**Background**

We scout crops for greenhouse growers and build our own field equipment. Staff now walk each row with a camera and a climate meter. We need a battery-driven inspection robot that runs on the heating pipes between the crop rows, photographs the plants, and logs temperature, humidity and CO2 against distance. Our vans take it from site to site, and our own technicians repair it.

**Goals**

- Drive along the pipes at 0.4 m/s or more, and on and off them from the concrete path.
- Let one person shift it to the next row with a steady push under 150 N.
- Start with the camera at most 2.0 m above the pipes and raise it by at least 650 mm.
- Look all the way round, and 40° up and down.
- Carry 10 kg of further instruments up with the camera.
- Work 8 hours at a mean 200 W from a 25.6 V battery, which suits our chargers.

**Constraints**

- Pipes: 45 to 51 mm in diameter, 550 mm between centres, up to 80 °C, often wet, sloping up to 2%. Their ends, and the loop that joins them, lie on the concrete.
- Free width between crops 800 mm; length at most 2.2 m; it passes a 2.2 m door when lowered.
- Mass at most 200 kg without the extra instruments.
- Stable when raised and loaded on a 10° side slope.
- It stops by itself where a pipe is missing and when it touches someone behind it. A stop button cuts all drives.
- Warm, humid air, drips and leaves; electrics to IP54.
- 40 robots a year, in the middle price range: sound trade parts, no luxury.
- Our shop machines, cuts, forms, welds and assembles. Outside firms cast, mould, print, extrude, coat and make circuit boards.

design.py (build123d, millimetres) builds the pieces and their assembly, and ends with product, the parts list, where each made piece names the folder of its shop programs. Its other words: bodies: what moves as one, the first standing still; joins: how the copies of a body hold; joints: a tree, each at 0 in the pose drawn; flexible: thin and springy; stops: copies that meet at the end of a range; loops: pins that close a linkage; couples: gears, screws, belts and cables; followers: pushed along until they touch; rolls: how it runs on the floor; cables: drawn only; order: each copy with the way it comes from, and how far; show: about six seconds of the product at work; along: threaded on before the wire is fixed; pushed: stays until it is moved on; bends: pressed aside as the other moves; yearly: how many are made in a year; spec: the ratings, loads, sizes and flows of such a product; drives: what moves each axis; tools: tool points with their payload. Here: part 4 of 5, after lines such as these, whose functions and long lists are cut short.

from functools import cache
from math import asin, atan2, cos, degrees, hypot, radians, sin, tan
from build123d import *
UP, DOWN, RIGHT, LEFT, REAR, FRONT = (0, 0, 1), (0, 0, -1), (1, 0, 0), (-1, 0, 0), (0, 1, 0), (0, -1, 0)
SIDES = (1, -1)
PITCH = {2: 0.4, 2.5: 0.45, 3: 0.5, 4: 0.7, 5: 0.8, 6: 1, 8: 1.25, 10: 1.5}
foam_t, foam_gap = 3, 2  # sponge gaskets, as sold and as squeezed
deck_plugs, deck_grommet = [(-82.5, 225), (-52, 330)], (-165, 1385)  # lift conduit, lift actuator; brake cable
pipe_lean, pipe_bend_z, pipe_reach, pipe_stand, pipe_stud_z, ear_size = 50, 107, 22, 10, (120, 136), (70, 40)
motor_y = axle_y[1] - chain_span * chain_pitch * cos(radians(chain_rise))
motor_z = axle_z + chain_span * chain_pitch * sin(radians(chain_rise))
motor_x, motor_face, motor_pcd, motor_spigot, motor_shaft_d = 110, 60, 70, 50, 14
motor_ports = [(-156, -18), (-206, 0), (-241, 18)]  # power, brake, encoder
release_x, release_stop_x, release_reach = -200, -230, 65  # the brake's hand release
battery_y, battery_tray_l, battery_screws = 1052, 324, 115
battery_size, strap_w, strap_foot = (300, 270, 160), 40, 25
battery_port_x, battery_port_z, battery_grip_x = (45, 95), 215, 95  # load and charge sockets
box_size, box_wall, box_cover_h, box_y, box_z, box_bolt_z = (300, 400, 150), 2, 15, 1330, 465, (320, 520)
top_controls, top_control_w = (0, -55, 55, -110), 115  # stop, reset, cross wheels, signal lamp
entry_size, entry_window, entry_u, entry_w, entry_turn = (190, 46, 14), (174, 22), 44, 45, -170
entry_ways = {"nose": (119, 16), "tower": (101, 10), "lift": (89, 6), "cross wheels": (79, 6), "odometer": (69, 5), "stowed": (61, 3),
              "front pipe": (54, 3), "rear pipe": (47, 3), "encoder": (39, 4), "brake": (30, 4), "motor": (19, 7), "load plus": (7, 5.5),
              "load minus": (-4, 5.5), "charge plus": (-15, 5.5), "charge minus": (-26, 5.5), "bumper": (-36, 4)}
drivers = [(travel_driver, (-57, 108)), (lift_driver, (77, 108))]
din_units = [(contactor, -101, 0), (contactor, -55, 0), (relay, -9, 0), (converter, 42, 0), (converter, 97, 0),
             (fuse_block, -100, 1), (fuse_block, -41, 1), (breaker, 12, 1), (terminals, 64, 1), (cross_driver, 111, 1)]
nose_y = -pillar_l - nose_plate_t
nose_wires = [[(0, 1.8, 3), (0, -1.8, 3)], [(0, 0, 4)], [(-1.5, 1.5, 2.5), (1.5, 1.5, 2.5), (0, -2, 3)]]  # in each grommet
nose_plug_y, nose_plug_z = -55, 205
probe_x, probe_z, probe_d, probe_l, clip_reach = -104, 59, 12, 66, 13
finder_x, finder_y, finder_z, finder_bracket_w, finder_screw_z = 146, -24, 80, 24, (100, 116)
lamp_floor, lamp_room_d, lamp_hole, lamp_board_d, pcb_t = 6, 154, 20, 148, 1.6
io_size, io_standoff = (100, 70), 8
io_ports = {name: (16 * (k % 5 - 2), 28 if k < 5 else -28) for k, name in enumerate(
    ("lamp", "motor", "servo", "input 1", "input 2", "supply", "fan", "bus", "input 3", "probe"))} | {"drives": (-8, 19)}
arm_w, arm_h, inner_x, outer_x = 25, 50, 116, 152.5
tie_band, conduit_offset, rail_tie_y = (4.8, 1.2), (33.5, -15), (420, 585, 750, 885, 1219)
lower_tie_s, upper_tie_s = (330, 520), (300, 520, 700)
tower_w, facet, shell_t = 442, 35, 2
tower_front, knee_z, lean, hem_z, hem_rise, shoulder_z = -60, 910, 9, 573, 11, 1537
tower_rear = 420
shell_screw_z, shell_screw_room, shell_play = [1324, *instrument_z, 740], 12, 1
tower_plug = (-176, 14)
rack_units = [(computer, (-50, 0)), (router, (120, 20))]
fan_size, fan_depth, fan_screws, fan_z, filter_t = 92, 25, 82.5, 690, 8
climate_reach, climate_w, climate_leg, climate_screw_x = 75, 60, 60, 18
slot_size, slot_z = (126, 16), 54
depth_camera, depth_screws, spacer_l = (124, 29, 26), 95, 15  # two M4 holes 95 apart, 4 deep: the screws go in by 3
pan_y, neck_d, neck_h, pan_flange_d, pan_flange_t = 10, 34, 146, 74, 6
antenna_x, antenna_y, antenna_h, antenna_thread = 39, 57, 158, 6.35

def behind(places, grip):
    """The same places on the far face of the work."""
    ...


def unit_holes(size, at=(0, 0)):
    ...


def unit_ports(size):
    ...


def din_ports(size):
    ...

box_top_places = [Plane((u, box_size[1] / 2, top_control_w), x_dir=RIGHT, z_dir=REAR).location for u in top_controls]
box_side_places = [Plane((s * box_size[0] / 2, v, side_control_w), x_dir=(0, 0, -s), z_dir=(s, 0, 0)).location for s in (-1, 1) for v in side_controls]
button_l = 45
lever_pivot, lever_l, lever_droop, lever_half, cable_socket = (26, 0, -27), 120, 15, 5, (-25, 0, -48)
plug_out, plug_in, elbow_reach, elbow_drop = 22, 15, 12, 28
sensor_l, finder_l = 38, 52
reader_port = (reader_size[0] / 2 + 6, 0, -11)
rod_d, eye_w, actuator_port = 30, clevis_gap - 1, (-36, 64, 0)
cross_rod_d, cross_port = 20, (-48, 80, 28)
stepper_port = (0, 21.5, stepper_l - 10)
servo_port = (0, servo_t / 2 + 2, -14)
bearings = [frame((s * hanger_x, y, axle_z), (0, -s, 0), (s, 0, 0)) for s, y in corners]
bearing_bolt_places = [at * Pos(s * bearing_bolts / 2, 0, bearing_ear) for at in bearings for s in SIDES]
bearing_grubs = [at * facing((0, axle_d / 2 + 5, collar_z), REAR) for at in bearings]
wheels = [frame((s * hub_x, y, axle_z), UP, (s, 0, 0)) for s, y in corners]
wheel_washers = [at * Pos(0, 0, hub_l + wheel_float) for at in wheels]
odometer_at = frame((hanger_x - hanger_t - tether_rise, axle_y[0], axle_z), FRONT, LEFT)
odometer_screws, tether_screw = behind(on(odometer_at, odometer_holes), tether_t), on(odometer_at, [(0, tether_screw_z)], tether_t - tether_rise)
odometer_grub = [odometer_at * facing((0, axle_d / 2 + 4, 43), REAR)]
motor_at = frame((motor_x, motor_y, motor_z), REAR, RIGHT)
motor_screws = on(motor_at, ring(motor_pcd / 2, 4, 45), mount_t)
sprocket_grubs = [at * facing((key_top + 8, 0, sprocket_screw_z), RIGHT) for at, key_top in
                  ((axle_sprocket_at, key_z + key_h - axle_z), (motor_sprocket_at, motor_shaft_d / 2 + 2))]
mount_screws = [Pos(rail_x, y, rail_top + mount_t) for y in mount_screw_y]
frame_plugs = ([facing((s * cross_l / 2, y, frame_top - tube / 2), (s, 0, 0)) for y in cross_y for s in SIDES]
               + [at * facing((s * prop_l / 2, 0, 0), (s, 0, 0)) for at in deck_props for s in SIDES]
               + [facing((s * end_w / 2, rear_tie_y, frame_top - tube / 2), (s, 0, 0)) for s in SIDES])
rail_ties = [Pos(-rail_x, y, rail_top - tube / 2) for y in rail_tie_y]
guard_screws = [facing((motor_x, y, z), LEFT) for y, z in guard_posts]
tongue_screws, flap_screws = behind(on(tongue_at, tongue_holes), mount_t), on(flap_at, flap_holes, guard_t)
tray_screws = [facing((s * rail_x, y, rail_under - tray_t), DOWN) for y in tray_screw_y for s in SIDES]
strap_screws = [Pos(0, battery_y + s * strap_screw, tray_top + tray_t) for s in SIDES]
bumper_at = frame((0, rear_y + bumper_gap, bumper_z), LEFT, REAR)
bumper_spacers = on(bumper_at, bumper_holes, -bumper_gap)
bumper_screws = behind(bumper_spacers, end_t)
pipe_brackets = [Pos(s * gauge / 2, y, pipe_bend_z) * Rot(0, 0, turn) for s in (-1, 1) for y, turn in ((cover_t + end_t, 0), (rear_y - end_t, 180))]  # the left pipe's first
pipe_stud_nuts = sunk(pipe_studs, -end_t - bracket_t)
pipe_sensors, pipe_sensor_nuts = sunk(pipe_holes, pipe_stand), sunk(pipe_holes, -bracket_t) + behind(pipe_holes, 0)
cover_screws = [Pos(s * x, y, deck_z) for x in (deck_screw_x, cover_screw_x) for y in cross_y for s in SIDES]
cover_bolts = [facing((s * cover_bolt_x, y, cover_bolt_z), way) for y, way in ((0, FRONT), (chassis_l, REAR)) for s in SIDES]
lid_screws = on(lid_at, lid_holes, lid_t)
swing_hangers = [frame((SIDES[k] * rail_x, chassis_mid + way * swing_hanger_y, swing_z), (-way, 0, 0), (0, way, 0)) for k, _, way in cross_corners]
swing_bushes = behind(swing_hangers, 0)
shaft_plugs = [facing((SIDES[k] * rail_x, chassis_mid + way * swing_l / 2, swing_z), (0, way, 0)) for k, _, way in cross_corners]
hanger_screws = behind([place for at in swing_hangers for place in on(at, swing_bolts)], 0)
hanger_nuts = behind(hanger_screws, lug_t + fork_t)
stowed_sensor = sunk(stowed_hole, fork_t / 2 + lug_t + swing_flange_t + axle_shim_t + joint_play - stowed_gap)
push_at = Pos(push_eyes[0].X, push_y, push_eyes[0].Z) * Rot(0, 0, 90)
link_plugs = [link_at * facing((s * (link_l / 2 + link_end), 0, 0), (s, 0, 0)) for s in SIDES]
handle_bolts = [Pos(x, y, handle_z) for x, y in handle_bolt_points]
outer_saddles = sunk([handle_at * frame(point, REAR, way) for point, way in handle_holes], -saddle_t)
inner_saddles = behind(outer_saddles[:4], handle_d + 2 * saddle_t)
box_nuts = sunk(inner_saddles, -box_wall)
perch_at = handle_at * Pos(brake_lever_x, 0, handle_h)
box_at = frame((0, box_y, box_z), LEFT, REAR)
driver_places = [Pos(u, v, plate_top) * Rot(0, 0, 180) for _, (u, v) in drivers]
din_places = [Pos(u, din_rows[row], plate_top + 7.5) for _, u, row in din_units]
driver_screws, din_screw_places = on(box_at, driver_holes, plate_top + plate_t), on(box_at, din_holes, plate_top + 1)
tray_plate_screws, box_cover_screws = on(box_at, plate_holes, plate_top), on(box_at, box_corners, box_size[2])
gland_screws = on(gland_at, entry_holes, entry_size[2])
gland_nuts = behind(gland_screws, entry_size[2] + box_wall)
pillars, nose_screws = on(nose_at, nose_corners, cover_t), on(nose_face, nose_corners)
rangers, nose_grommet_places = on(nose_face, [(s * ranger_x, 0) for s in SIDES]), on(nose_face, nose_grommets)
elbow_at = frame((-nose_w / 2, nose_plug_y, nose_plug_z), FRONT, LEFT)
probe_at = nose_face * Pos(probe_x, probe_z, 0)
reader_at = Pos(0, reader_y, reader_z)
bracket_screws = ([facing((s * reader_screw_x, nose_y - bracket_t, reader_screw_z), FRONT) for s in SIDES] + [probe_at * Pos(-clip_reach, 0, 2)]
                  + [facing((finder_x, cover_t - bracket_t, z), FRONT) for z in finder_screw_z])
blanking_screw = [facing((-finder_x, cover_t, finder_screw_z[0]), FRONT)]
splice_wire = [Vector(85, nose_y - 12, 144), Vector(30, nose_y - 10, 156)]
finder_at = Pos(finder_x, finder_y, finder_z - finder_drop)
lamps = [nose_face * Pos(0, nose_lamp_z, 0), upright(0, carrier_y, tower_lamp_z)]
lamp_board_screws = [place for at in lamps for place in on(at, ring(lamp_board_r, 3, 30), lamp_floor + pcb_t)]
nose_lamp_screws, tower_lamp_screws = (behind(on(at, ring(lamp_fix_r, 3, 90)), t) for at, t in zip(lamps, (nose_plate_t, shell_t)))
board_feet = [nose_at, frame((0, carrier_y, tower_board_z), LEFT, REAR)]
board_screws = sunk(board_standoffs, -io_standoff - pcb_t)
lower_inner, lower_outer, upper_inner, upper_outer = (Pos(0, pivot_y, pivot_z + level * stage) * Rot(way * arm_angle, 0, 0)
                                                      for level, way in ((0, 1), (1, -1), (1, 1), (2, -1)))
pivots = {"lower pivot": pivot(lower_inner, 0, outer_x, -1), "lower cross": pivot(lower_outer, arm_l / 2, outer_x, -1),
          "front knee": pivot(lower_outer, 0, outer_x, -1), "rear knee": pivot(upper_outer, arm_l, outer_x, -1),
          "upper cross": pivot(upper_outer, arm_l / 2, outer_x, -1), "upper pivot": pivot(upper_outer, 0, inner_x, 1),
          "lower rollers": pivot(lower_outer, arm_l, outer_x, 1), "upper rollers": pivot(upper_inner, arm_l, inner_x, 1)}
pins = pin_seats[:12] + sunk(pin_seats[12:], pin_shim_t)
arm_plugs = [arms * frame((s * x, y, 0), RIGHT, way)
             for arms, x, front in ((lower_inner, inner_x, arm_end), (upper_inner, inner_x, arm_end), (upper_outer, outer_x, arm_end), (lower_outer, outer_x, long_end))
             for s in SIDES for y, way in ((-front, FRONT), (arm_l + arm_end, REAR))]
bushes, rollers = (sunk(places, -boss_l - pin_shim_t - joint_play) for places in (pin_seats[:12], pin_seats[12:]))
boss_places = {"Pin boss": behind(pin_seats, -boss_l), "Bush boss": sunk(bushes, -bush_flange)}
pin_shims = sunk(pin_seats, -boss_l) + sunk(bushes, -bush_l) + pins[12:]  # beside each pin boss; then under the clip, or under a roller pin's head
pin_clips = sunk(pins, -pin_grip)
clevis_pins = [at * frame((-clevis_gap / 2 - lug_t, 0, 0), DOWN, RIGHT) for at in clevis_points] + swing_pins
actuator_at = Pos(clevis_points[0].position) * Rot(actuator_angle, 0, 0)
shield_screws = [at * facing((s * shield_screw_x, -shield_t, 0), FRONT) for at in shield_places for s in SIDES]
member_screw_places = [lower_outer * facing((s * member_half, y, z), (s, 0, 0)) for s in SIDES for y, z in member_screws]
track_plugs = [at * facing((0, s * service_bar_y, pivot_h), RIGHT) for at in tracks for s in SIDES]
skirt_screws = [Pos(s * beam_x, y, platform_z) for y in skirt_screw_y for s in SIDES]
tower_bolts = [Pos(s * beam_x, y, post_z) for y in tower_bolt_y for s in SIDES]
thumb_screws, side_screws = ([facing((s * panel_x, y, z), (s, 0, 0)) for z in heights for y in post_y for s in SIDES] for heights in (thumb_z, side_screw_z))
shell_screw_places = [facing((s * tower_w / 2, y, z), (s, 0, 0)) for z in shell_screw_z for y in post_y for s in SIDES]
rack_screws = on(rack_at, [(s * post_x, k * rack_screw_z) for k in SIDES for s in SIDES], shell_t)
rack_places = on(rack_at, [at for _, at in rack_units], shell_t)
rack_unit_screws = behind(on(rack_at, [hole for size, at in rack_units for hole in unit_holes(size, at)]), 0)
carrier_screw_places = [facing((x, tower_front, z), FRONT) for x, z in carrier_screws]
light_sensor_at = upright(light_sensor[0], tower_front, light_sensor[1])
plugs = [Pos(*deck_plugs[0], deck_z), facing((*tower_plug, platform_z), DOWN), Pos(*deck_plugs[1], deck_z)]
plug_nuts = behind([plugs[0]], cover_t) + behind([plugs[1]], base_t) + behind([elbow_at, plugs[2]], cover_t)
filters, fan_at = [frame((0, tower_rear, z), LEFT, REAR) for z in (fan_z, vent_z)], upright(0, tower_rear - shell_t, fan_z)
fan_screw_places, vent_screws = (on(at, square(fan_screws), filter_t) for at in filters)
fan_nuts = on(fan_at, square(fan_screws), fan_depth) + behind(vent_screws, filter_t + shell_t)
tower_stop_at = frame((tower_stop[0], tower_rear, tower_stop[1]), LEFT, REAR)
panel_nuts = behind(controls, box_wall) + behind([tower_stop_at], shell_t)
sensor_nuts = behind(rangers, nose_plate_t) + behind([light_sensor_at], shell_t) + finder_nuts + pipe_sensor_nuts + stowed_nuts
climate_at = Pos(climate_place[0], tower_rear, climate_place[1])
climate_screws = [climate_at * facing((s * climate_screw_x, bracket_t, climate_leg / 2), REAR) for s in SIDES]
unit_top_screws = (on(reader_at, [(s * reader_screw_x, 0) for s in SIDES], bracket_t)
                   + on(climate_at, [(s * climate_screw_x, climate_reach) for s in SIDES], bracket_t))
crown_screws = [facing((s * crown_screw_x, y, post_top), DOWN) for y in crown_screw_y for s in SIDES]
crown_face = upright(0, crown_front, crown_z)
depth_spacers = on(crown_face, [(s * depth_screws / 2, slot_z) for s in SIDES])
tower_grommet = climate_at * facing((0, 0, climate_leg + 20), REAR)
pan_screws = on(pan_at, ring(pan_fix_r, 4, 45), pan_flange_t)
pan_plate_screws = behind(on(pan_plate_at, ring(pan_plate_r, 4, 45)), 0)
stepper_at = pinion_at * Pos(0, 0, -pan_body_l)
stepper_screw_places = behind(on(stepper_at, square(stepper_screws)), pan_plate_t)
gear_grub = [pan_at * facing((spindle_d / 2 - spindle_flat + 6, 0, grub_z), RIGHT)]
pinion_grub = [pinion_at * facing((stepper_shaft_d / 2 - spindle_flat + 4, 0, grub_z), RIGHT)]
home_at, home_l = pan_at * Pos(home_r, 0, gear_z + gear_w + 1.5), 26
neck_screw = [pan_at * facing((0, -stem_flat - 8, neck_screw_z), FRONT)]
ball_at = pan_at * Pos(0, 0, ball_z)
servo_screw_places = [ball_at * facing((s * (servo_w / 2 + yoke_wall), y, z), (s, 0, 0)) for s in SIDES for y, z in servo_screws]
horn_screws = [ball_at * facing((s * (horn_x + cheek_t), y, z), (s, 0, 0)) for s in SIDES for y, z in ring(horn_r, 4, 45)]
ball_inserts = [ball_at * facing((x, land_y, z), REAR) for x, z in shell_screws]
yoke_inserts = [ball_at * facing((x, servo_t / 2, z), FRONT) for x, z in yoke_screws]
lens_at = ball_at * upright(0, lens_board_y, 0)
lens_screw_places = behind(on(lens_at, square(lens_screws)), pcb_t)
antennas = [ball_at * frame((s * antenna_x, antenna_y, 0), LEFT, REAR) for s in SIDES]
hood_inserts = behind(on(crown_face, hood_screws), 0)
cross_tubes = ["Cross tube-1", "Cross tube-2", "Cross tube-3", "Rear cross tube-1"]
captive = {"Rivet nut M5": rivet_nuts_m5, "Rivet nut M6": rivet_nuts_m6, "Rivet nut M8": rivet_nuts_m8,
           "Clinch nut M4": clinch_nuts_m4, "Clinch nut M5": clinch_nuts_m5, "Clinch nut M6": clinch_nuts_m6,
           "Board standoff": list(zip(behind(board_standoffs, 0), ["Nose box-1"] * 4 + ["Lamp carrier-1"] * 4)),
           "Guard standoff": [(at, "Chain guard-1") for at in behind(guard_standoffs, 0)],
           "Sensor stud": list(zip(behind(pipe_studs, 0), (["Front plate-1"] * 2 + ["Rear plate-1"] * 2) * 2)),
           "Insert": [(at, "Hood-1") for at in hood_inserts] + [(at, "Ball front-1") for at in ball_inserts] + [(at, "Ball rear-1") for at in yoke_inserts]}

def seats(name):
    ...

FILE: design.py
# ---------------------------------------------------------------- order of assembly

def copies(name, *numbers):
    return [f"{name}-{k}" for k in numbers]


def spot(at, point=(0, 0, 0)):
    return tuple(round(v, 3) for v in (at * Pos(*point)).position)


def heading(at, way=UP):
    return tuple(round(v, 4) + 0.0 for v in (at * Pos(*way)).position - at.position)


def put(names, way=None, travel=60, then=()):
    step = {"put": [names] if isinstance(names, str) else names}
    if then:
        return {**step, "path": [[v * travel for v in way], *then]}
    return step if way is None else {**step, "from": way, "travel": travel}


def fit(name, places, only=None, way=UP, travel=40, then=()):
    """Steps that bring the copies in along their own axes, one step for each direction."""
    ways = {}
    for k in only or range(1, len(places) + 1):
        ways.setdefault(heading(places[k - 1], way), []).append(f"{name}-{k}")
    return [put(names, direction, travel, then) for direction, names in ways.items()]


def nuts_in(*hosts):
    return [step for name, pairs in captive.items() if (only := [k for k, (_, host) in enumerate(pairs, 1) if host in hosts])
            for step in fit(name, seats(name), only, travel=45 if "standoff" in name else 20)]


def group(name, *steps):
    return {"group": name, "steps": [s for step in steps for s in (step if isinstance(step, list) else [step])]}


def members(*groups):
    return [name for g in groups for step in g["steps"] for name in (members(step) if "group" in step else step["put"]) if name[0] != "@"]


def pivot_numbers(*names):
    return [2 * list(pivots).index(name) + k for name in names for k in (1, 2)]


def spare_shims(*names):
    return [k + len(pins) for k in pivot_numbers(*names)]


def pinned(name, shims_from=UP, then=()):
    numbers = pivot_numbers(name)
    return ([put(copies("Pin shim", *numbers), shims_from, 100)] + fit("Pivot pin", pins, numbers, DOWN, 80, then)
            + fit("Pin shim", pin_shims, spare_shims(name), travel=10) + fit("Pin clip", pin_clips, numbers, LEFT, 25))


def bosses(pin_pivots, bush_pivots):
    return [step for name, at in (("Pin boss", pin_pivots), ("Bush boss", bush_pivots)) if at for step in fit(name, boss_places[name], pivot_numbers(*at), DOWN)]


def bushed(*names):
    return fit("Bush", bushes, pivot_numbers(*names), DOWN)


def plugged(k):
    return fit("Arm plug", arm_plugs, range(4 * k - 3, 4 * k + 1), travel=15)


def rolled(name):
    numbers = pivot_numbers(name)
    return (fit("Pin shim", pin_shims, spare_shims(name), DOWN, 10) + fit("Pivot pin", pins, numbers, DOWN, 80) + fit("Pin shim", pin_shims, numbers, travel=50)
            + fit("Roller", rollers, [k - len(bushes) for k in numbers], travel=50) + fit("Pin clip", pin_clips, numbers, LEFT, 35))


def lamp_group(k):
    return group(f"lamp {k}", put(f"Lamp housing-{k}"), put(f"Lamp board-{k}", FRONT), fit("Lamp board screw", lamp_board_screws, range(3 * k - 2, 3 * k + 1)),
                 put(f"Lamp face-{k}", FRONT))


def clevis_pinned(*numbers):
    return fit("Clevis pin", clevis_pins, numbers, DOWN, 55) + fit("Clevis clip", clevis_pins, numbers, LEFT, 20)


def swing(k):
    """Cheeks and levers are slid on from the ends, and welded."""
    ends, first = (2 * k - 1, 2 * k), 4 * k - 3
    return group(f"swing {k}", put(f"Swing shaft-{k}"), [put(f"Swing lever-{first + i}", FRONT, 220) for i in (3, 2, 1, 0)],
                 [put(f"Wheel cheek-{first + i}", way) for i, way in ((1, FRONT), (0, FRONT), (2, REAR), (3, REAR))],
                 put(copies("Cross wheel", *ends), DOWN), clevis_pinned(*[n + 2 for n in ends]),
                 fit("Swing shim", swing_hangers, ends, travel=25),
                 *[[group(f"hanger {n}", put(f"Swing hanger-{n}"), fit("Swing bush", swing_bushes, [n], travel=20)),
                    put(f"@hanger {n}", heading(swing_hangers[n - 1]), 25)] for n in ends],
                 fit("Shaft plug", shaft_plugs, ends, travel=15))


def inner_frame(k, arms, pin_pivots, bush_pivots, shield_name):
    return group(f"inner frame {k}", put(f"Arm-{2 * k - 1}"), put([f"Front tie-{k}", f"Inner tie-{k}"], LEFT), put(f"Arm-{2 * k}", LEFT),
                 put(copies("Actuator lug", 2 * k - 1, 2 * k), heading(arms, REAR if k == 1 else FRONT)), bosses(pin_pivots, bush_pivots),
                 nuts_in(f"Front tie-{k}"), plugged(k), bushed(*bush_pivots), put(shield_name, heading(arms), 80), fit("Scissor screw", shield_screws, (2 * k - 1, 2 * k)),
                 *[rolled(name) for name in pin_pivots])


chassis_frame = group(
    "chassis frame", put(["Right rail-1", "Left rail-1"]), put([*cross_tubes, "Rear tie-1"], UP), put(copies("Deck prop", *range(1, 9)), UP),
    put(copies("Bearing plate", 1, 2, 3, 4) + copies("Hanger lug", 1, 2, 3, 4), DOWN),
    put(copies("Pivot lug", 1, 2) + copies("Track", 1, 2) + ["Rest post-1"], UP), bosses(["lower pivot"], []),
    group("front plate", put("Front plate-1"), nuts_in("Front plate-1")), put("@front plate", FRONT),
    group("rear plate", put("Rear plate-1"), nuts_in("Rear plate-1")), put("@rear plate", REAR),
    nuts_in("Right rail-1", "Left rail-1", *cross_tubes, "Rear tie-1"), fit("Frame plug", frame_plugs, travel=15),
    fit("Track plug", track_plugs, range(1, 5), travel=15), put("Rest insert-1", UP, 30),
    group("buffer", put("Rest buffer-1"), put("Buffer nut-1", DOWN, 35)), put("@buffer", UP, 35))

drive_unit = group(
    "drive unit", put("Motor bracket-1"), put(["Gearmotor-1", "Gearmotor shaft-1"], LEFT), fit("Motor screw", motor_screws), put("Motor sprocket-1", RIGHT),
    fit("Sprocket set screw", sprocket_grubs, [2]), put("Guard tongue-1", DOWN), fit("Tongue screw", tongue_screws))
idle_axle = group(
    "idle axle", put("Idle axle-1"),
    group("odometer", put(["Odometer-1", "Odometer hub-1"]), put("Torque arm-1", RIGHT), fit("Odometer screw", odometer_screws)), put("@odometer", RIGHT, 180))
drive_axle = group(
    "drive axle", put("Drive axle-1"), put("Sprocket key-1", UP), put("Axle sprocket-1", RIGHT, 180), fit("Sprocket set screw", sprocket_grubs, [1]))
lower_rail_units = [*copies("Fuse block", 1, 2), "Circuit breaker-1", "Terminal block-1", "Cross driver-1"]
power_tray = group(
    "power tray", put("Power tray-1"), put(["Travel driver-1", "Lift driver-1", *copies("Mounting rail", 1, 2)], REAR),
    fit("Driver screw", driver_screws), fit("Rail screw", din_screw_places),
    put([*copies("Contactor", 1, 2), "Safety relay-1", *copies("Converter", 1, 2), *lower_rail_units], REAR))
control_box = group(
    "control box", put("Control box-1"), put("Gland plate-1", DOWN), fit("Gland screw", gland_screws), fit("Gland nut", gland_nuts, travel=15),
    power_tray, put("@power tray", REAR, 140), fit("Power tray screw", tray_plate_screws, travel=130),
    put(["Fuse holder-1", "Isolator-1"], RIGHT), put(["Fuse holder-2", "Charge socket-1"], LEFT),
    fit("Panel nut", panel_nuts, range(5, 9), travel=45, then=[(0, 120, 0)]),
    put(["Stop button-1", "Reset button-1", "Cross switch-1", "Signal lamp-1"], UP), fit("Panel nut", panel_nuts, range(1, 5), travel=45, then=[(0, 120, 0)]))
handle = group("handle", put("Handle-1"), put(copies("Handle foot", 1, 2), DOWN))
deck = group("deck", put("Deck-1"), nuts_in("Deck-1"), put(["Bulkhead plug-1", "Bulkhead plug-3", "Deck grommet-1"], UP), fit("Plug nut", plug_nuts, (1, 4)))
nose_box = group(
    "nose box", put("Nose box-1"), nuts_in("Nose box-1"), put("Sensor board-1", FRONT, 110), fit("Board screw", board_screws, range(1, 5)),
    put("Elbow plug-1", LEFT), fit("Plug nut", plug_nuts, [3], travel=20))
nose_plate = group(
    "nose plate", put("Nose plate-1"), nuts_in("Nose plate-1"), lamp_group(1), put("@lamp 1", FRONT), fit("Nose lamp screw", nose_lamp_screws), fit("Range sensor", rangers, travel=50),
    fit("Sensor nut", sensor_nuts, (1, 2)), put(["Twin grommet-1", "Nose grommet-1", "Triple grommet-1"], FRONT, 40), put("Nose gasket-1", REAR),
    group("reader", put("Reader bracket-1"), put("Tag reader-1", DOWN), fit("Sensor screw", unit_top_screws, (1, 2))), put("@reader", FRONT),
    put("Probe clip-1", FRONT), put("Temperature probe-1", UP), fit("Bracket screw", bracket_screws, (1, 2, 3)))
lower_inner_frame = inner_frame(1, lower_inner, [], ["lower pivot", "lower cross", "rear knee"], "Lower shield-1")
upper_inner_frame = inner_frame(2, upper_inner, ["upper rollers"], ["front knee", "upper cross"], "Upper shield-1")
lower_outer_frame = group(
    "lower outer frame", put("Long arm-1"), put("Outer tie-1", LEFT), put("Long arm-2", LEFT), bosses(["front knee", "lower cross", "lower rollers"], []),
    nuts_in("Long arm-1", "Long arm-2"), plugged(4), put("Cross member-1", heading(lower_outer, FRONT)),
    fit("Scissor screw", shield_screws + member_screw_places, range(5, 9)), rolled("lower rollers"))
upper_outer_frame = group(
    "upper outer frame", put("Arm-5"), put("Outer tie-2", LEFT), put("Arm-6", LEFT), bosses(["rear knee", "upper cross"], ["upper pivot"]),
    plugged(3), bushed("upper pivot"))
platform = group(
    "platform", put("Platform beam-1"), put(copies("Platform tie", 1, 2), LEFT), put("Platform beam-2", LEFT), put(copies("Pivot lug", 3, 4) + copies("Track", 3, 4), DOWN),
    bosses(["upper pivot"], []), nuts_in("Platform beam-1", "Platform beam-2"), fit("Track plug", track_plugs, range(5, 9), travel=15))
camera = group("camera", put("Camera cradle-1"), put("Camera module-1", REAR), fit("Lens screw", lens_screw_places))
ball = group(
    "ball", put("Ball rear-1"), nuts_in("Ball rear-1"), fit("Antenna", antennas), fit("Antenna nut", behind(antennas, 4)),
    put("Ball gasket-1", FRONT), put("Stem ring-1", DOWN, 30),
    group("tilt drive", put("Yoke-1"), put(["Tilt servo-1", "Servo horns-1"], UP), fit("Servo screw", servo_screw_places),
          camera, put("@camera", FRONT), fit("Horn screw", horn_screws, travel=10)),
    put("@tilt drive", FRONT), fit("Yoke screw", yoke_inserts, travel=60),
    group("ball front", put("Ball front-1"), nuts_in("Ball front-1"), put("Ball window-1", FRONT)),
    put("@ball front", FRONT), fit("Ball screw", ball_inserts, travel=70))
crown = group(
    "crown", put("Crown strip-1"), nuts_in("Crown strip-1"), group("crown face", put("Crown face-1"), nuts_in("Crown face-1")), put("@crown face", FRONT),
    group("crown back", put("Crown back-1"), nuts_in("Crown back-1")), put("@crown back", REAR),
    fit("Camera spacer", depth_spacers), put("Depth camera-1", FRONT),
    fit("Camera screw", behind(depth_spacers, shell_t), travel=60, then=[(0, 0, -80)]),
    group("hood", put("Hood-1"), nuts_in("Hood-1"), put("Hood window-1", REAR)), put("@hood", FRONT), fit("Hood screw", hood_inserts),
    group("pan housing", put("Pan housing-1"), put(["Pan outer ring-1", "Pan inner ring-1"], DOWN), put(["Bearing spacer-1", "Inner spacer-1"], DOWN),
          put(["Pan outer ring-2", "Pan inner ring-2"], DOWN)),
    put("Pan gasket-1", UP), put("@pan housing", UP), fit("Pan screw", pan_screws), put("Neck-1", UP, 80), put("Pan seal-1", UP, 150),
    group("pan drive", put("Pan motor plate-1"), put(["Pan motor-1", "Pan motor shaft-1"], UP), fit("Pan motor screw", stepper_screw_places),
          put("Home sensor-1", UP), put("Home nut-1", UP), put("Pan pinion-1", DOWN), fit("Pinion set screw", pinion_grub)),
    put("@pan drive", DOWN, 45, [(0, 60, 0), (0, 0, -150)]), fit("Pan plate screw", pan_plate_screws),
    group("pan gear", put("Pan gear-1"), put("Home magnet-1", UP), put("Stop pin-1", DOWN, 20)),
    put("@pan gear", DOWN, 30, [(0, 60, 0), (0, 0, -150)]), fit("Gear set screw", gear_grub),
    put("Pan dog-1", DOWN, 130), put("Dog screw-1", DOWN, 130), put("Dog nut-1", UP, 15, [(60, 0, 0), (0, 0, -150)]),
    ball, put("@ball", UP), fit("Neck screw", neck_screw))
tower_frame = group(
    "tower frame", put("Tower base-1"), put(["Front post-1", "Front post-2", "Right rear post-1", "Left rear post-1"], UP), put("Tower cap-1", UP),
    nuts_in("Front post-1", "Front post-2", "Right rear post-1", "Left rear post-1"), put("Cap gasket-1", DOWN, 960),
    put("Bulkhead plug-2", DOWN), fit("Plug nut", plug_nuts, [2]),
    group("electronics", put("Electronics plate-1"), put(["Computer-1", "Radio-1"], FRONT),
          fit("Unit screw", rack_unit_screws)),
    put("@electronics", FRONT, 20, [(450, 0, 0)]), fit("Plate screw", rack_screws))
front_shell = group(
    "front shell", put("Front panel-1"), put("Lower panel-1", DOWN), put("Lamp seal-1", REAR, 130),
    group("carrier", put("Lamp carrier-1"), nuts_in("Lamp carrier-1"), lamp_group(2), put("@lamp 2", FRONT), fit("Tower lamp screw", tower_lamp_screws),
          put("Sensor board-2", REAR), fit("Board screw", board_screws, range(5, 9))),
    put("@carrier", REAR, 130), fit("Carrier screw", carrier_screw_places), put("Light sensor-1", FRONT), fit("Sensor nut", sensor_nuts, [3]))
rear_shell = group(
    "rear shell", put("Rear panel-1"), nuts_in("Rear panel-1"), put("Fan-1", FRONT), put(copies("Fan filter", 1, 2), REAR),
    fit("Fan screw", fan_screw_places, travel=50), fit("Vent screw", vent_screws), fit("Fan nut", fan_nuts),
    put("Stop button-2", REAR), fit("Panel nut", panel_nuts, [9], travel=50), put("Tower grommet-1", REAR, 40),
    group("climate", put("Climate bracket-1"), put("Climate probe-1", DOWN), fit("Sensor screw", unit_top_screws, (3, 4))),
    put("@climate", REAR), fit("Climate screw", climate_screws))
tower = group(
    "tower", put("Skirt-1", UP, 130), fit("Skirt screw", skirt_screws), tower_frame, put("@tower frame", UP), fit("Tower bolt", tower_bolts),
    put("Crown gasket-1", UP), crown, put("@crown", UP), fit("Crown screw", crown_screws),
    front_shell, put("@front shell", DOWN, foam_t - foam_gap, [(0, -140, 0)]), fit("Shell screw", shell_screw_places, [4 * k + i for k in range(len(shell_screw_z)) for i in (1, 2)]),
    rear_shell, put("@rear shell", DOWN, foam_t - foam_gap, [(0, 90, 0)]), fit("Shell screw", shell_screw_places, [4 * k + i for k in range(len(shell_screw_z)) for i in (3, 4)]),
    [step for k, s in enumerate(SIDES, 1) for step in (group(f"side {k}", put(f"Side panel-{k}"), put(copies("Panel gasket", 2 * k - 1, 2 * k), (-s, 0, 0))),
                                                       put(f"@side {k}", DOWN, foam_t - foam_gap, [(60 * s, 0, 0)]))],
    fit("Thumb screw", thumb_screws), fit("Side screw", side_screws))
order = group(
    "robot", chassis_frame["steps"],
    put(copies("Pipe bracket", 1, 3), REAR, 20), put(copies("Pipe bracket", 2, 4), FRONT, 20), fit("Stud nut", pipe_stud_nuts, travel=15),
    fit("Pipe sensor", pipe_sensors, way=DOWN, travel=60), fit("Stowed sensor", stowed_sensor, travel=30), fit("Sensor nut", sensor_nuts, range(6, 16), travel=45),
    drive_unit, put("@drive unit", FRONT, 35, [(0, 0, 220)]), fit("Bracket washer", mount_screws), fit("Bracket bolt", mount_screws),
    idle_axle, put("@idle axle", DOWN, 110), drive_axle, put("@drive axle", DOWN, 90),
    [put([f"Bearing housing-{k}", f"Bearing insert-{k}"], heading(at), 130) for k, at in enumerate(bearings, 1)],
    fit("Bearing bolt", bearing_bolt_places), fit("Bearing nut", behind(bearing_bolt_places, 0), travel=14), {"put": ["Chain-1"], "in_place": "opened"},
    group("guard", put("Chain guard-1"), nuts_in("Chain guard-1"), put("Guard plug-1", RIGHT, 15)), put("@guard", DOWN, 170), fit("Guard screw", guard_screws),
    put("Guard flap-1", LEFT), fit("Flap screw", flap_screws),
    fit("Wheel shim", wheels, travel=80), put(copies("Wheel key", 1, 2, 3, 4), UP, 20),
    [step for k, at in enumerate(wheels, 1) for step in
     (group(f"wheel {k}", put(f"Wheel-{k}"), fit("Tyre", wheels, [k], DOWN, 100)), put(f"@wheel {k}", heading(at), 80))],
    fit("Wheel washer", wheel_washers), fit("Wheel screw", wheel_washers, travel=60),
    # The set screws come last, once housings, wheels and torque arm have found their places
    fit("Bearing set screw", bearing_grubs), fit("Torque arm screw", tether_screw), fit("Odometer set screw", odometer_grub),
    group("battery tray", put("Battery tray-1"), nuts_in("Battery tray-1")), put("@battery tray", DOWN, 100), fit("Tray screw", tray_screws),
    swing(1), put("@swing 1", DOWN, 130), swing(2), put("@swing 2", DOWN, 130), fit("Hanger screw", hanger_screws), fit("Hanger nut", hanger_nuts, travel=15),
    put(["Cross actuator-1", "Cross rod-1"], DOWN, 130), group("link", put("Swing link-1"), fit("Link plug", link_plugs, travel=15)),
    put("@link", DOWN, 130), clevis_pinned(7, 8, 9, 10),
    {"put": copies("Rail tie", *range(1, len(rail_ties) + 1)), "in_place": "tied"},
    deck, put("@deck", UP, 320), put("Side cover-1", RIGHT, 210), put("Side cover-2", LEFT, 210),
    fit("Cover screw", cover_screws), fit("Cover bolt", cover_bolts),
    fit("Bumper spacer", bumper_spacers), put(["Bumper rail-1", "Bumper strip-1"], REAR), fit("Bumper screw", bumper_screws),
    put("Battery-1", UP, 180), group("strap", put("Battery strap-1"), put("Battery pad-1", DOWN, 180)), put("@strap", UP, 180), fit("Strap screw", strap_screws, travel=180),
    handle, put("@handle", UP), fit("Handle bolt", handle_bolts), put(["Lever perch-1", "Brake lever-1"], DOWN),
    fit("Saddle washer", outer_saddles + inner_saddles), control_box, put("@control box", UP, 25, [(0, -160, 0)]),
    fit("Saddle bolt", outer_saddles, travel=60), fit("Box nut", box_nuts, travel=15), put("Control cover-1", REAR), fit("Control cover screw", box_cover_screws),
    lower_outer_frame, put("@lower outer frame", REAR, 57),
    put("Lid gasket-1", UP, 200), put("Battery lid-1", UP, 200), fit("Lid screw", lid_screws),
    lower_inner_frame, put("@inner frame 1", UP, 150), pinned("lower pivot"), pinned("lower cross"),
    put(["Lift actuator-1", "Actuator rod-1"], UP, 150), clevis_pinned(1),
    upper_inner_frame, put("@inner frame 2", UP, 150), pinned("front knee"), clevis_pinned(2),
    upper_outer_frame, put("@upper outer frame", UP, 30, [(0, -80, 0), (0, 0, 150)]), pinned("rear knee", REAR), pinned("upper cross"),
    platform, put("@platform", FRONT, 58, [(0, 0, 150)]), pinned("upper pivot", FRONT, [(0, 0, -50), (0, -150, 0)]),
    {"put": copies("Conduit tie", *range(1, 6)), "in_place": "tied"}, tower["steps"],
    put("Sensor bracket-1", FRONT), fit("Bracket screw", bracket_screws, (4, 5)), fit("Blanking screw", blanking_screw),
    put("Row end sensor-1", UP), fit("Sensor nut", sensor_nuts, (4, 5)),
    nose_box, put("@nose box", FRONT), fit("Pillar", pillars, travel=110), nose_plate, put("@nose plate", FRONT), fit("Nose screw", nose_screws),
    put("Wire splice-1", FRONT, 30))["steps"]


# ---------------------------------------------------------------- cables

def lead(d, finish, *way):
    """way: a body's name, then the corners that it carries, then the next body's. Each corner is rounded to over three diameters."""
    bodies, points = [], []
    for item in way:
        if isinstance(item, str):
            body = item
        else:
            bodies.append(body)
            points.append(Vector(*item))
    legs = [(b - a).normalized() for a, b in zip(points, points[1:])]
    through = [(bodies[0], points[0], legs[0])]
    for body, point, a, b in zip(bodies[1:], points[1:], legs, legs[1:]):
        back = max(3.15 * d * tan(radians(a.get_angle(b)) / 2), 0.5)
        through += [(body, point - a * back, a), (body, point + b * back, b)]
    through.append((bodies[-1], points[-1], legs[-1]))
    return {"d": d, "finish": finish, "through": [[body, [round(v, 2) for v in point], [round(v, 4) for v in leg]] for body, point, leg in through]}


def slung(first, second):
    """One cable that hangs free between two laid stretches."""
    return {**first, "through": first["through"] + second["through"]}


def lifted(point, z):
    return (point[0], point[1], z)


def moved(point, y):
    return (point[0], y, point[2])


def boxed(d, finish, *points):
    return lead(d, finish, "chassis", *[spot(box_at, p) for p in dict.fromkeys(points)])


def arc_over(a, b, level):
    """From one terminal in the control box to another, at that height over its back; to a part in its top, it runs straight on."""
    return [*a, lifted(a[-1], level), *[lifted(b[-1], level)] * (b[-1][2] < top_control_w - 10), *b[::-1]]


def hop(d, finish, a, b, level):
    return boxed(d, finish, *arc_over(a, b, level))


def tail(at, y=0):
    """A terminal of a part in the box's wall, and the corner in front of it."""
    return [spot(at, (0, y, -button_l - reach)) for reach in (0, 20)]


def gland(way):
    """A cable's place in the gland plate, and the corner above it."""
    return [(entry_ways[way][0], v, entry_w) for v in (-box_size[1] / 2, entry_turn)]


def entering(way, finish, points, port=None, level=None):
    """Rises through the gland plate to its terminal; a conduit ends in the plate, and its cores go on."""
    inside = [spot(box_at, p) for p in (arc_over(gland(way), port, level)[1:] if port else gland(way)[:1])]
    return lead(entry_ways[way][1], finish, "chassis", *points, lifted(inside[0], points[-1][2]), *inside)


def along_rail(way, start):
    x, z = lanes[way]
    return [(x, start, z), (x, rail_tie_y[-1] + 13, z), (x + 8, 1305, z)]


BLACK, RED, BLUE, PALE, GREY = "black rubber", "#a3303a plastic", "#2f4f9f plastic", "#e4e4e0 plastic", "dark grey plastic"
lanes = {"nose": (-171.5, 184.5), "tower": (-174.5, 199), "lift": (-165.5, 197), "cross wheels": (-165.5, 204), "odometer": (-172, 207.5), "front pipe": (-177.5, 210)}
travel_port, lift_port = ([[spot(at, p)] for p in unit_ports(size)] for at, (size, _) in zip(driver_places, drivers))
first_contactor, second_contactor, relay_port, main_converter, head_converter, live_fuses, switched_fuses, branch, terminal, cross_terminal = (
    [[spot(at, p)] for p in din_ports(size)] for at, (size, _, _) in zip(din_places, din_units))
stop_lines, interlock_lines, can_bus, switched_12, limit_lines, sensor_12 = terminal
stop_tail, reset_tail, cross_tail, signal_tail = (tail(at) for at in box_top_places)
main_fuse, isolator, charge_fuse, socket = ([tail(at, s * 5) for s in SIDES] for at in box_side_places)
computer_port, radio_port = ([spot(at, p) for p in unit_ports(size)] for at, (size, _) in zip(rack_places, rack_units))
nose_port, tower_port = ({name: spot(at, (*p, io_standoff + pcb_t)) for name, p in io_ports.items()} for at in board_feet)
tower_stop_tail = spot(tower_stop_at, (0, 0, -button_l))
load_poles, charge_poles = ([(x - s * 9, battery_y + battery_size[1] / 2 + 10, battery_port_z) for s in SIDES] for x in battery_port_x)
motor_port = [(motor_x + x, motor_y + y, motor_z + 47) for x, y in motor_ports]
deck_in, tower_in, lift_in = (spot(at, (0, 0, -plug_in)) for at in plugs)
deck_out, tower_out, lift_out = (spot(at, (0, 0, plug_out)) for at in plugs)
reader_left, reader_right = (spot(reader_at, (s * reader_port[0], 0, reader_port[2])) for s in (-1, 1))
ball_point = lambda x, y, z: spot(ball_at, (x, y, z))


def from_pipe_sensor(k, level=155):
    """Out of its tail, and up to where it crosses under the rail."""
    return [spot(pipe_sensors[k], (0, 0, finder_l)), spot(pipe_sensors[k], (0, 0, finder_l + 12)), spot(pipe_brackets[k], (0, 40, level - pipe_bend_z))]


def from_nose(port, hole, wire, lane):
    """From the nose's board out through a grommet."""
    x, _, z = spot(nose_grommet_places[hole], (*nose_wires[hole][wire][:2], 0))
    return ["chassis", nose_port[port], moved(nose_port[port], lane), (x, lane, z), (x, nose_y - 16, z)]


def up_the_neck(start, lane, x, y, rise):
    """From a socket in the tower through the pan spindle, and out behind the tilt servo."""
    return ["platform", start, moved(start, lane), (x, pan_y + y, shoulder_z + 70), (x, pan_y + y, shoulder_z + 105), "yoke", ball_point(x, y, rise)]


# Supply rails
#   25.6 V: LiFePO4 battery 80 Ah -> 30 A fuse -> isolator -> live fuses (7.5 A main converter, 2 A safety relay); 6 mm2 cores.
#           The controller runs one drive at a time: 16 A peak, with 5 A for the converters.
#   Charge: socket -> 30 A fuse -> the battery's protected charge socket; 6 mm2 cores, 20 A.
#   25.6 V switched: two contactors in series -> switched fuses: 20 A travel driver (16 A peak), 15 A lift driver (10 A peak),
#           7.5 A cross driver (5 A peak), 5 A head converter; 2.5 mm2 pairs. The drivers limit their own inrush.
#   12 V, 8 A: main converter -> circuit breaker, whose four channels limit their current and then open, so that a short in one leaves
#           the others on: 4 A computer (2.5 A) and radio (0.4 A); 3 A tower board and 3 A nose board (lamps 0.65 A each, fan 0.2 A,
#           sensors 0.4 A); 1 A pipe sensors, stowed sensor and odometer.
#   12 V switched, 8 A: head converter -> lift conduit -> the tower board's drives socket; pan 1 A, tilt 2 A at stall.
#           Both converters limit their current to what the 1.5 mm2 cores behind them bear.
#           On the boards each socket has a resettable fuse: 1.5 A pan and tilt, 1.1 A lamp, 0.35 A fan and bus, 0.2 A each sensor, 0.1 A probe.
#   5 V, 0.1 A: regulator on each sensor board, for its controller and transceivers.
# Drives and sensors; CAN and the stop, limit and interlock lines branch at the control box's terminals.
# The sensors' 12 V outputs give 10 V or more; the drivers' inputs read high from 5 V, and a broken lead reads as stop.
#   Travel motor and its encoder: travel driver. Brake: the driver's brake output, through a contact of the safety relay.
#   Pipe sensors: the far output of each right one feeds the left one through a twin plug, so that a gap under either pipe
#   cuts the left one's outputs, which give 8 V or more. Along the beam the pipe lies at 52, the concrete path at 130 (153 from the cross wheels), and the floor of the
#   row at 210 or more. The far output (180) goes to the travel driver's limit input for that direction: it runs on pipe and path,
#   stops at a drop, and can back away. From its top speed of 0.42 m/s, loaded, raised and on wet pipes that fall by 2% (friction 0.3, 50 ms of delay),
#   it stops in 120, with 150 to the axle. The near output (90) tells pipe from path; on the path the controller keeps to 0.3 m/s.
#   Both range sensors: their second outputs (nearer than 0.4 m) go to the travel driver's two forward halt inputs. Reverse stays
#   free, and the robot goes on by itself, after the lamp's warning, once the way has been clear for 3 s.
#   Lift actuator with its Hall encoder and end switches: lift driver, which sounds the signal lamp 2 s before and during each move.
#   Cross actuator: cross driver, worked by the spring-return switch on the control box. It lowers the wheels only while its enable
#   inputs show the path under both left pipe sensors and the lift driver's output shows the lift down; it stows them at any time.
#   Stowed sensor: the enable inputs of travel driver and lift driver. With the cross wheels out, the robot neither drives nor lifts.
#   The three drivers, the odometer, both sensor boards and the computer share one CAN bus; the boards at its two ends terminate it.
#   Pan motor (driver and encoder built in), tilt servo, climate probe and tag reader: RS-485 from the sensor boards.
#   Both buses have TVS arrays at the boards' sockets.
#   Lamps and fan: low-side switches on the sensor boards. Range, row end, home and light sensors and the probe: their inputs.
#   The row end sensor sees the loop that joins the pipes, 6 below it, and not their supports, 51 or more below it.
#   One board serves nose and tower, so each has spare sockets; its green LED is for service, with the cover off.
#   Depth camera and ball camera: the computer's USB ports. Radio: Ethernet from the computer. Antennas: coaxial cables through the neck.
# Stop circuit
#   Both stop buttons and the bumper, all normally closed contacts, go to the safety relay and are fed by its own 24 V. It drops
#   both contactors, which cut all five drives, and opens the brake's lead. The reset button works only if the mirror contacts
#   of both contactors have closed. The computer stays on.
# A cable or conduit of several cores is one line, and cables that share a plug end at its middle
cables = [
    # Supply and charge, in single cores
    *[entering(way, finish, [pole, moved(pole, pole[1] + 30)], port, level) for pole, (way, finish, port, level) in zip(load_poles + charge_poles, (
        ("load plus", RED, main_fuse[1], 138), ("load minus", BLACK, live_fuses[1], 112), ("charge plus", RED, charge_fuse[1], 108), ("charge minus", BLACK, socket[0], 132)))],
    boxed(5.5, RED, *main_fuse[0], *isolator[1][::-1]), boxed(5.5, RED, *charge_fuse[0], *socket[1][::-1]), hop(5.5, RED, isolator[0], live_fuses[0], 138),
    hop(5.5, RED, live_fuses[4], first_contactor[2], 122), hop(5.5, RED, first_contactor[0], second_contactor[2], 106),
    hop(5.5, RED, second_contactor[0], switched_fuses[0], 106), hop(5.5, BLACK, live_fuses[2], switched_fuses[1], 104),
    # Branches, in sheathed pairs
    hop(5, GREY, live_fuses[3], main_converter[1], 128), hop(4, GREY, live_fuses[5], relay_port[0], 114),
    hop(6, GREY, switched_fuses[4], travel_port[5], 120), hop(6, GREY, switched_fuses[5], lift_port[4], 108),
    hop(5, GREY, switched_fuses[3], head_converter[1], 102), hop(5, GREY, switched_fuses[2], cross_terminal[4], 114),
    hop(5, GREY, main_converter[0], branch[5], 102), hop(5, GREY, head_converter[0], switched_12, 108), hop(4, GREY, branch[3], sensor_12, 98),
    hop(4, BLUE, travel_port[0], lift_port[3], 122), hop(4, BLUE, lift_port[0], can_bus, 106), hop(4, BLUE, cross_terminal[3], can_bus, 98),
    hop(4, BLACK, lift_port[2], signal_tail, 76), hop(4, BLACK, cross_terminal[5], cross_tail, 122),
    # Limits and interlocks
    hop(4, BLACK, limit_lines, travel_port[3], 134), hop(4, BLACK, limit_lines, cross_terminal[2], 104),
    hop(4, BLACK, interlock_lines, travel_port[6], 140), hop(4, BLACK, interlock_lines, lift_port[5], 128), hop(4, BLACK, interlock_lines, cross_terminal[0], 110),
    # Stop circuit
    hop(4, BLACK, relay_port[7], stop_tail, 112), hop(4, BLACK, relay_port[5], reset_tail, 118), hop(4, BLACK, relay_port[3], stop_lines, 118),
    hop(4, BLACK, relay_port[4], first_contactor[1], 114), hop(4, BLACK, relay_port[2], second_contactor[1], 112), hop(4, BLACK, travel_port[1], relay_port[6], 112),
    # Cores of the nose and lift conduits
    hop(4, GREY, gland("nose"), branch[0], 98), hop(4, BLUE, gland("nose"), can_bus, 94), hop(4, BLACK, gland("nose"), limit_lines, 102),
    hop(4, GREY, gland("tower"), branch[1], 106), hop(4, GREY, gland("tower"), branch[2], 112),
    hop(4, BLUE, gland("tower"), can_bus, 108), hop(4, BLACK, gland("tower"), stop_lines, 92),
    hop(4, GREY, gland("tower"), switched_12, 104),
    # Under the deck
    *[entering(way, BLACK, [plug, lifted(plug, 224)], port, level) for plug, (way, port, level) in zip(motor_port, (
        ("motor", travel_port[4], 120), ("brake", relay_port[1], 126), ("encoder", travel_port[2], 138)))],
    entering("bumper", BLACK, [p := spot(bumper_at, (0, 0, -10)), moved(p, 1450)], stop_lines, 144),
    entering("rear pipe", BLACK, [*(p := from_pipe_sensor(1)), (-entry_ways["rear pipe"][0], *p[-1][1:])], limit_lines, 118),
    entering("front pipe", BLACK, [*(p := from_pipe_sensor(0)), (-165, *p[-1][1:]), (-165, p[-1][1], lanes["front pipe"][1]), *along_rail("front pipe", 200)], limit_lines, 122),
    *[lead(3, BLACK, "chassis", *from_pipe_sensor(k + 2, 145), *from_pipe_sensor(k, 145)[::-1]) for k in (0, 1)],  # from the right pipe sensors to the left ones
    entering("stowed", BLACK, [p := spot(stowed_sensor[0], (0, 0, finder_l)), moved(p, p[1] + 20), p := (p[0], p[1] + 20, 238), (-120, *p[1:])], interlock_lines, 114),
    entering("odometer", BLACK, [p := spot(odometer_at, (-37, 0, 28)), moved(p, 205), (p[0], 205, lanes["odometer"][1]), *along_rail("odometer", 310)], can_bus, 98),
    entering("tower", BLACK, [deck_in, lifted(deck_in, lanes["tower"][1]), *along_rail("tower", 330)]),
    entering("lift", BLACK, [lift_in, lifted(lift_in, lanes["lift"][1]), *along_rail("lift", 400)], lift_port[1], 118),
    slung(lead(6, BLACK, "cross actuator", p := spot(push_at, cross_port), lifted(p, p[2] + 8)),
          entering("cross wheels", BLACK, [(-40, 470, lanes["cross wheels"][1]), *along_rail("cross wheels", 560)], cross_terminal[1], 130)),
    slung(lead(6, BLACK, "chassis", lift_out, p := lifted(lift_out, 425), moved(p, p[1] - 25)),
          lead(6, BLACK, "actuator", spot(actuator_at, (actuator_port[0] - 8, *actuator_port[1:])), spot(actuator_at, actuator_port))),
    # Bowden cable of the brake's hand release, and its bare end
    lead(5, BLACK, "chassis", p := spot(perch_at, cable_socket), (-125, p[1], p[2]), (-153.5, 1431, 800), (-153.5, 1431, 480), (*deck_grommet, 330),
         (*deck_grommet, 205), moved((deck_grommet[0], 0, motor_z), motor_y + release_reach), p := spot(motor_at, (release_reach, 0, release_stop_x))),
    lead(1.5, "steel", "chassis", (p[0] + 4, *p[1:]), spot(motor_at, (release_reach, 0, release_x))),
    # Lift conduit: in a free bow to the lower inner arm, round the rear knee, along the upper outer arm and up in front of the skirt
    slung(lead(16, BLACK, "chassis", deck_out, p := lifted(deck_out, 400), moved(p, p[1] + 52)),
          lead(16, BLACK, "lower inner arms",
               *[spot(lower_inner, (conduit_offset[0] - inner_x, y, z)) for y, z in ((lower_tie_s[0], conduit_offset[1]), (560, conduit_offset[1]), (640, -34), (815, -34))],
               "upper outer arms", *[spot(upper_outer, (-outer_x - conduit_offset[0], y, conduit_offset[1])) for y in (815, 260)],
               "platform", (-166, tower_plug[1], 452), tower_out)),
    # Nose conduit
    entering("nose", BLACK, [p := spot(elbow_at, (0, -elbow_drop, elbow_reach)), (-204, p[1] - 3, 64), (-140, 25, 64), (-120, 90, 120), *along_rail("nose", 260)]),
    lead(6, BLACK, "chassis", spot(elbow_at, (0, 0, -plug_in)), moved(nose_port["supply"], nose_plug_y), nose_port["supply"]),
    lead(3, BLACK, "chassis", nose_port["lamp"], moved(nose_port["lamp"], -55), moved(p := spot(lamps[0], (0, 0, lamp_floor)), -55), p),
    *[lead(4, BLACK, "chassis", nose_port[port], moved(nose_port[port], lane), moved(p := spot(at, (0, 0, -sensor_l)), lane), p)
      for port, at, lane in zip(("input 2", "input 1"), rangers, (-35, -42))],
    lead(4, PALE, *from_nose("probe", 1, 0, -62), (probe_x + 8, nose_y - 8, 180), lifted(p := spot(probe_at, (0, -probe_l / 2, probe_d / 2 + 1)), 222), p),
    lead(3, RED, *from_nose("bus", 0, 0, -70), (-85, nose_y - 18, 146), (-30, nose_y - 10, 160), (-36, nose_y - 8, 128), (-70, nose_y - 6, 108), (-70, *reader_left[1:]), reader_left),
    lead(3, BLACK, *from_nose("bus", 0, 1, -76), (-90, nose_y - 10, 136), (-28, nose_y - 15, 136), (-74, nose_y - 8, 112), (-74, *reader_left[1:]), reader_left),
    lead(2.5, RED, *from_nose("bus", 2, 0, -66), *splice_wire, (34, nose_y - 8, 132), (68, nose_y - 6, 112), (68, *reader_right[1:]), reader_right),
    lead(2.5, BLUE, *from_nose("bus", 2, 1, -72), (80, nose_y - 16, 158), (36, nose_y - 14, 138), (72, nose_y - 8, 108), (72, *reader_right[1:]), reader_right),
    lead(3, BLACK, *from_nose("input 3", 2, 2, -78), (50, nose_y - 12, 122), (85, nose_y + 10, 82), (112, -60, 80), (118, finder_y - 8, 122), (finder_x, finder_y, 122),
         spot(finder_at, (0, 0, finder_l))),
    # Tower
    lead(7, BLACK, "platform", tower_in, lifted(tower_in, 690), moved(computer_port[0], 200), computer_port[0]),
    lead(6, BLACK, "platform", tower_in, lifted(tower_in, 720), moved(tower_port["supply"], 30), tower_port["supply"]),
    lead(4, GREY, "platform", tower_in, lifted(tower_in, 780), moved(tower_port["drives"], 38), tower_port["drives"]),
    lead(4, BLACK, "platform", tower_in, lifted(tower_in, 750), moved(tower_stop_tail, 300), tower_stop_tail),
    lead(4, BLACK, "platform", tower_in, lifted(tower_in, 660), moved(radio_port[3], 200), radio_port[3]),
    lead(5, BLUE, "platform", computer_port[1], moved(computer_port[1], 245), moved(radio_port[0], 245), radio_port[0]),
    lead(4.5, BLACK, "platform", computer_port[2], moved(computer_port[2], 230), moved(p := spot(crown_face, (0, slot_z, spacer_l - 4)), 70), p),
    lead(3, BLACK, "platform", tower_port["lamp"], moved(tower_port["lamp"], -5), moved(p := spot(lamps[1], (0, 0, lamp_floor)), -5), p),
    lead(4, BLACK, "platform", tower_port["input 2"], moved(tower_port["input 2"], 12), moved(p := spot(light_sensor_at, (0, 0, -sensor_l)), 12), p),

    lead(3, BLACK, "platform", tower_port["fan"], moved(tower_port["fan"], 60), moved(p := spot(fan_at, (0, 0, fan_depth)), 330), p),
    lead(4, BLACK, "platform", tower_port["bus"], moved(tower_port["bus"], 45), moved(p := spot(tower_grommet), 330), moved(p, tower_rear + climate_reach),
         spot(climate_at, (0, climate_reach, 8))),
    lead(4, BLACK, "platform", tower_port["motor"], moved(tower_port["motor"], 25), moved(p := spot(stepper_at, stepper_port), 120), p),
    lead(2.5, BLACK, "platform", tower_port["input 1"], moved(tower_port["input 1"], 20), (90, pan_y, 1620), (90, pan_y, 1700), lifted(p := spot(home_at, (0, 0, home_l)), 1700), p),
    lead(3.5, BLACK, *up_the_neck(computer_port[3], 215, 0, -1, -44), ball_point(0, 25, -44), ball_point(0, 25, 24), "camera", ball_point(0, -14, 24), spot(lens_at, (0, 9, -pcb_t - 4))),
    *[lead(1.5, finish, *up_the_neck(tower_port["servo"], 5, x, y, rise), ball_point(x, back, rise), ball_point(x, back, z), ball_point(x, servo_port[1], z))
      for finish, x, y, rise, back, z in ((RED, 2.8, -1.5, -43, 24, -15), (BLACK, 2.8, 1, -45.5, 27, -13), (BLUE, 0.9, 2.6, -48, 31, -14), (PALE, -0.9, 2.6, -48, 31, -14))],
    *[lead(1.5, GREY, *up_the_neck(port, 270, -2.8, y, rise), ball_point(-2.8, 22, rise), ball_point(s * 12, 28, -34), ball_point(s * 16, 28, -12), ball_point(s * antenna_x, 28, 0), spot(at, (0, 0, -11)))
      for port, at, s, y, rise in zip(radio_port[1:3], antennas, SIDES, (-1.5, 1), (-43, -45.5))],
]


# ---------------------------------------------------------------- product

def made(material, finish, *names):
    return {name: {"folder": name.lower().replace(" ", "_"), "material": material, "finish": finish} for name in names}


def standard(size, *names):
    """ISO screws and nuts are A2 stainless, for the wet air."""
    return {name: {"bought": size, **({"finish": "stainless steel", "material": STAINLESS} if size.startswith("ISO") else {})} for name in names}


def unit(bought, finish, material, grams, *threads):
    return {"bought": bought, "finish": finish, "material": material, "grams": grams, **({"threads": list(threads)} if threads else {})}


def thread(male, d, start, end, pitch=None):
    return {"male": male, "d": d, "pitch": pitch or PITCH[d], "from": start, "to": end}


def tapped(d, points, z0, z1, pitch=None):
    return [thread(False, d, (x, y, z0), (x, y, z1), pitch) for x, y in points]


def cased(bought, finish, grams, size):
    return unit(bought, finish, ALUMINIUM, grams, *tapped(4, unit_holes(size), 0, 10))


def outside_thread(d, length, pitch, start=0):
    return thread(True, d, (0, 0, start), (0, 0, -length), pitch)


def welds(piece, *others):
    return [[piece, other, "weld"] for other in others]


def boss_welds(name, pivot_name, kind, first):
    return [[f"{name}-{k}", f"{kind}-{first + i}", "weld"] for i, k in enumerate(pivot_numbers(pivot_name))]


def hinge(name, on_body, moves, at, axis=RIGHT, **more):
    return {"name": name, "type": "hinge", "on": on_body, "moves": moves, "at": at, "axis": axis, **more}


def pivot_point(name):
    return (0, *spot(pivots[name][0])[1:])


def pin_set(*names):
    return [name for piece in ("Pivot pin", "Pin clip", "Pin shim") for name in copies(piece, *pivot_numbers(*names))] + copies("Pin shim", *spare_shims(*names))


def axle_set(k):
    return [name for piece in ("Wheel", "Tyre", "Wheel shim", "Wheel key", "Wheel washer", "Wheel screw", "Bearing insert", "Bearing set screw") for name in copies(piece, 2 * k - 1, 2 * k)]


def swing_arms(k):
    return [name for piece in ("Wheel cheek", "Swing lever") for name in copies(piece, *range(4 * k - 3, 4 * k + 1))]


def swing_set(k):
    return [f"Swing shaft-{k}", *swing_arms(k), *copies("Swing shim", 2 * k - 1, 2 * k), *copies("Shaft plug", 2 * k - 1, 2 * k),
            *[name for piece in ("Clevis pin", "Clevis clip") for name in copies(piece, 2 * k + 1, 2 * k + 2, k + 6, k + 8)]]


STEEL, SHEET_ALU, ALUMINIUM, STAINLESS, CENTRE = "mild steel S235", "aluminium 5052-H32", "aluminium 6061-T6", "stainless steel 304", [(0, 0)]
ORANGE, DEEP_ORANGE, SLATE, CHARCOAL, BLACK_PAINT = "#fcae2e paint", "#fb8f2e paint", "#56637e paint", "#5a5d64 paint", "#1e1e20 paint"
BEARING_UNIT, ODOMETER = "oval flange bearing unit FYTB 25, sealed", "hollow shaft encoder 58 mm, bore 25, CAN, 10 to 30 V, IP65"
GEARMOTOR = "brushless servo motor 24 V 200 W 3000 rpm, IP65, geared 25:1, with encoder and a 1.3 N m spring brake with hand release"
CROSS_ACTUATOR = "linear actuator 24 V 1500 N, stroke 125, self-locking screw, end switches, IP66"
BUMPER, BRAKE_LEVER = "foam safety bumper 710 x 100 x 280 on its carrier rail, NC, IP65", "hand lever for a Bowden cable, for a 25 mm tube"
ACTUATOR = "linear actuator 24 V 4500 N, stroke 350, self-locking screw, end switches, Hall encoder"
STEPPER, SERVO = "stepper motor NEMA 14, 0.12 N m, 12 V 1 A, with driver and encoder", "RS-485 bus servo 12 V 3 N m, two horns, magnetic encoder"
camera_set = [*members(camera), "Servo horns-1", *copies("Horn screw", *range(1, len(horn_screws) + 1))]
yoke_set = ["Neck-1", "Pan seal-1", "Pan gear-1", "Gear set screw-1", "Home magnet-1", "Stop pin-1", "Neck screw-1", "Inner spacer-1", *copies("Pan inner ring", 1, 2),
            *[name for name in members(ball) if name not in camera_set]]
pinion_set = ["Pan motor shaft-1", "Pan pinion-1", "Pinion set screw-1"]

# Set screws, wheel screws and the fan's nuts are locked with medium thread locker, which also seals the pan and neck screws.
# Each welded group is reamed and coated before its plugs, bushes and rivet nuts go in.
# The scissor is open, as on pipe rail trolleys: it moves at 42 mm/s at most, after a warning, and the stop button lies outside it.
product = {
    "name": "Greenhouse rail inspection robot",
    "yearly": 40,
    "pieces": {
        **made(STEEL, SLATE, "Right rail", "Left rail", "Cross tube", "Rear cross tube", "Rear tie", "Deck prop", "Bearing plate", "Hanger lug", "Front plate", "Rear plate",
               "Side cover", "Deck", "Pivot lug", "Track", "Rest post", "Platform beam", "Platform tie", "Handle", "Handle foot"),
        **made(SHEET_ALU, SLATE, "Skirt", "Battery lid"),
        **made(STEEL, "zinc steel", "Motor bracket", "Chain guard", "Guard tongue", "Guard flap", "Battery tray", "Battery strap",
               "Swing shaft", "Wheel cheek", "Swing lever", "Swing hanger"),
        **made("aluminium 6063-T6", "aluminium", "Swing link"),
        **made(STEEL, CHARCOAL, "Nose box", "Nose plate", "Reader bracket", "Sensor bracket", "Pipe bracket"),
        **made(STEEL, BLACK_PAINT, "Arm", "Long arm", "Front tie", "Inner tie", "Outer tie", "Actuator lug", "Bush boss"),
        **made(STEEL, BLACK_PAINT, "Pin boss"),  # the four in the pivot lugs take the grey of chassis and platform
        **made(STEEL, DEEP_ORANGE, "Cross member", "Lower shield", "Upper shield"),
        **made("steel C45", "zinc steel", "Idle axle", "Drive axle", "Pivot pin", "Clevis pin"),
        **made("PA6", "#6b6d6c plastic", "Wheel"),
        **made("acetal (POM)", "black plastic", "Bush", "Roller"),
        **made("aluminium 6063-T6", ORANGE, "Front post", "Right rear post", "Left rear post"),
        **made(SHEET_ALU, ORANGE, "Tower base", "Tower cap", "Front panel", "Lower panel", "Rear panel", "Side panel", "Crown strip", "Crown face", "Crown back", "Climate bracket"),
        **made(SHEET_ALU, BLACK_PAINT, "Lamp carrier"),
        **made(SHEET_ALU, "aluminium", "Electronics plate", "Power tray", "Pan motor plate"),
        **made(ALUMINIUM, "aluminium", "Lamp housing", "Pan gear", "Bearing spacer", "Inner spacer"),
        **made(ALUMINIUM, "#26272b anodised", "Pan housing", "Neck"),
        **made("brass C360", "brass", "Pan pinion"),
        **made("acrylic", "#dcdff0 plastic", "Lamp face"),
        **made("acrylic", "#565c66 plastic", "Ball window"),
        **made("acrylic", "clear", "Hood window"),
        **made("PA12", "#fdc02c paint", "Hood"),
        **made("PA12", "#565c66 paint", "Ball front", "Ball rear"),
        **made("PA12", "black plastic", "Yoke", "Camera cradle", "Pan dog"),
        **made("FR4", "white", "Lamp board"),
        **made("FR4", "green", "Sensor board"),

        **standard("ISO7380 M3x6", "Lamp board screw", "Board screw", "Pan motor screw", "Odometer screw"),
        **standard("ISO7380 M3x8", "Pan plate screw"),
        **standard("ISO7380 M4x6", "Rail screw", "Tower lamp screw", "Flap screw"),
        **standard("ISO7380 M4x8", "Sensor screw", "Nose lamp screw", "Driver screw", "Blanking screw", "Neck screw"),
        **standard("ISO7380 M4x10", "Unit screw", "Bracket screw", "Tongue screw"),
        **standard("ISO7380 M4x12", "Pan screw"),
        **standard("ISO7380 M4x16", "Vent screw"), **standard("ISO7380 M4x20", "Gland screw"),
        **standard("ISO7380 M4x40", "Fan screw"), **standard("ISO4032 M4", "Fan nut", "Gland nut", "Stud nut"),
        **standard("ISO7380 M5x8", "Strap screw", "Carrier screw", "Climate screw", "Power tray screw"),
        **standard("ISO7380 M5x12", "Cover screw", "Lid screw", "Guard screw", "Nose screw", "Plate screw", "Skirt screw", "Shell screw", "Crown screw"),
        **standard("ISO7380 M5x16", "Side screw", "Motor screw"), **standard("ISO7380 M5x25", "Control cover screw"),
        **standard("ISO7380 M6x10", "Cover bolt"), **standard("ISO7380 M6x12", "Bumper screw"),
        **standard("ISO7380 M6x16", "Tray screw", "Scissor screw"),
        **standard("ISO7380 M6x50", "Saddle bolt"), **standard("ISO7040 M6", "Box nut", "Dog nut"),
        **standard("ISO4762 M2.5x8", "Servo screw"), **standard("ISO4762 M3x6", "Horn screw"), **standard("ISO4762 M3x8", "Hood screw", "Yoke screw"),
        **standard("ISO4762 M3x12", "Ball screw"), **standard("ISO4762 M4x6", "Torque arm screw"), **standard("ISO4762 M4x20", "Camera screw"),
        **standard("ISO4017 M8x20", "Bracket bolt"), **standard("ISO7089 M8", "Bracket washer"),
        **standard("ISO4017 M8x25", "Hanger screw"), **standard("ISO7040 M8", "Hanger nut"),
        **standard("ISO4762 M8x20", "Handle bolt"), **standard("ISO4762 M8x25", "Tower bolt"), **standard("ISO4762 M10x20", "Wheel screw"),
        **standard("ISO4017 M10x35", "Bearing bolt"), **standard("ISO7040 M10", "Bearing nut"), **standard("TAPPING 2.2x6.5", "Lens screw"),
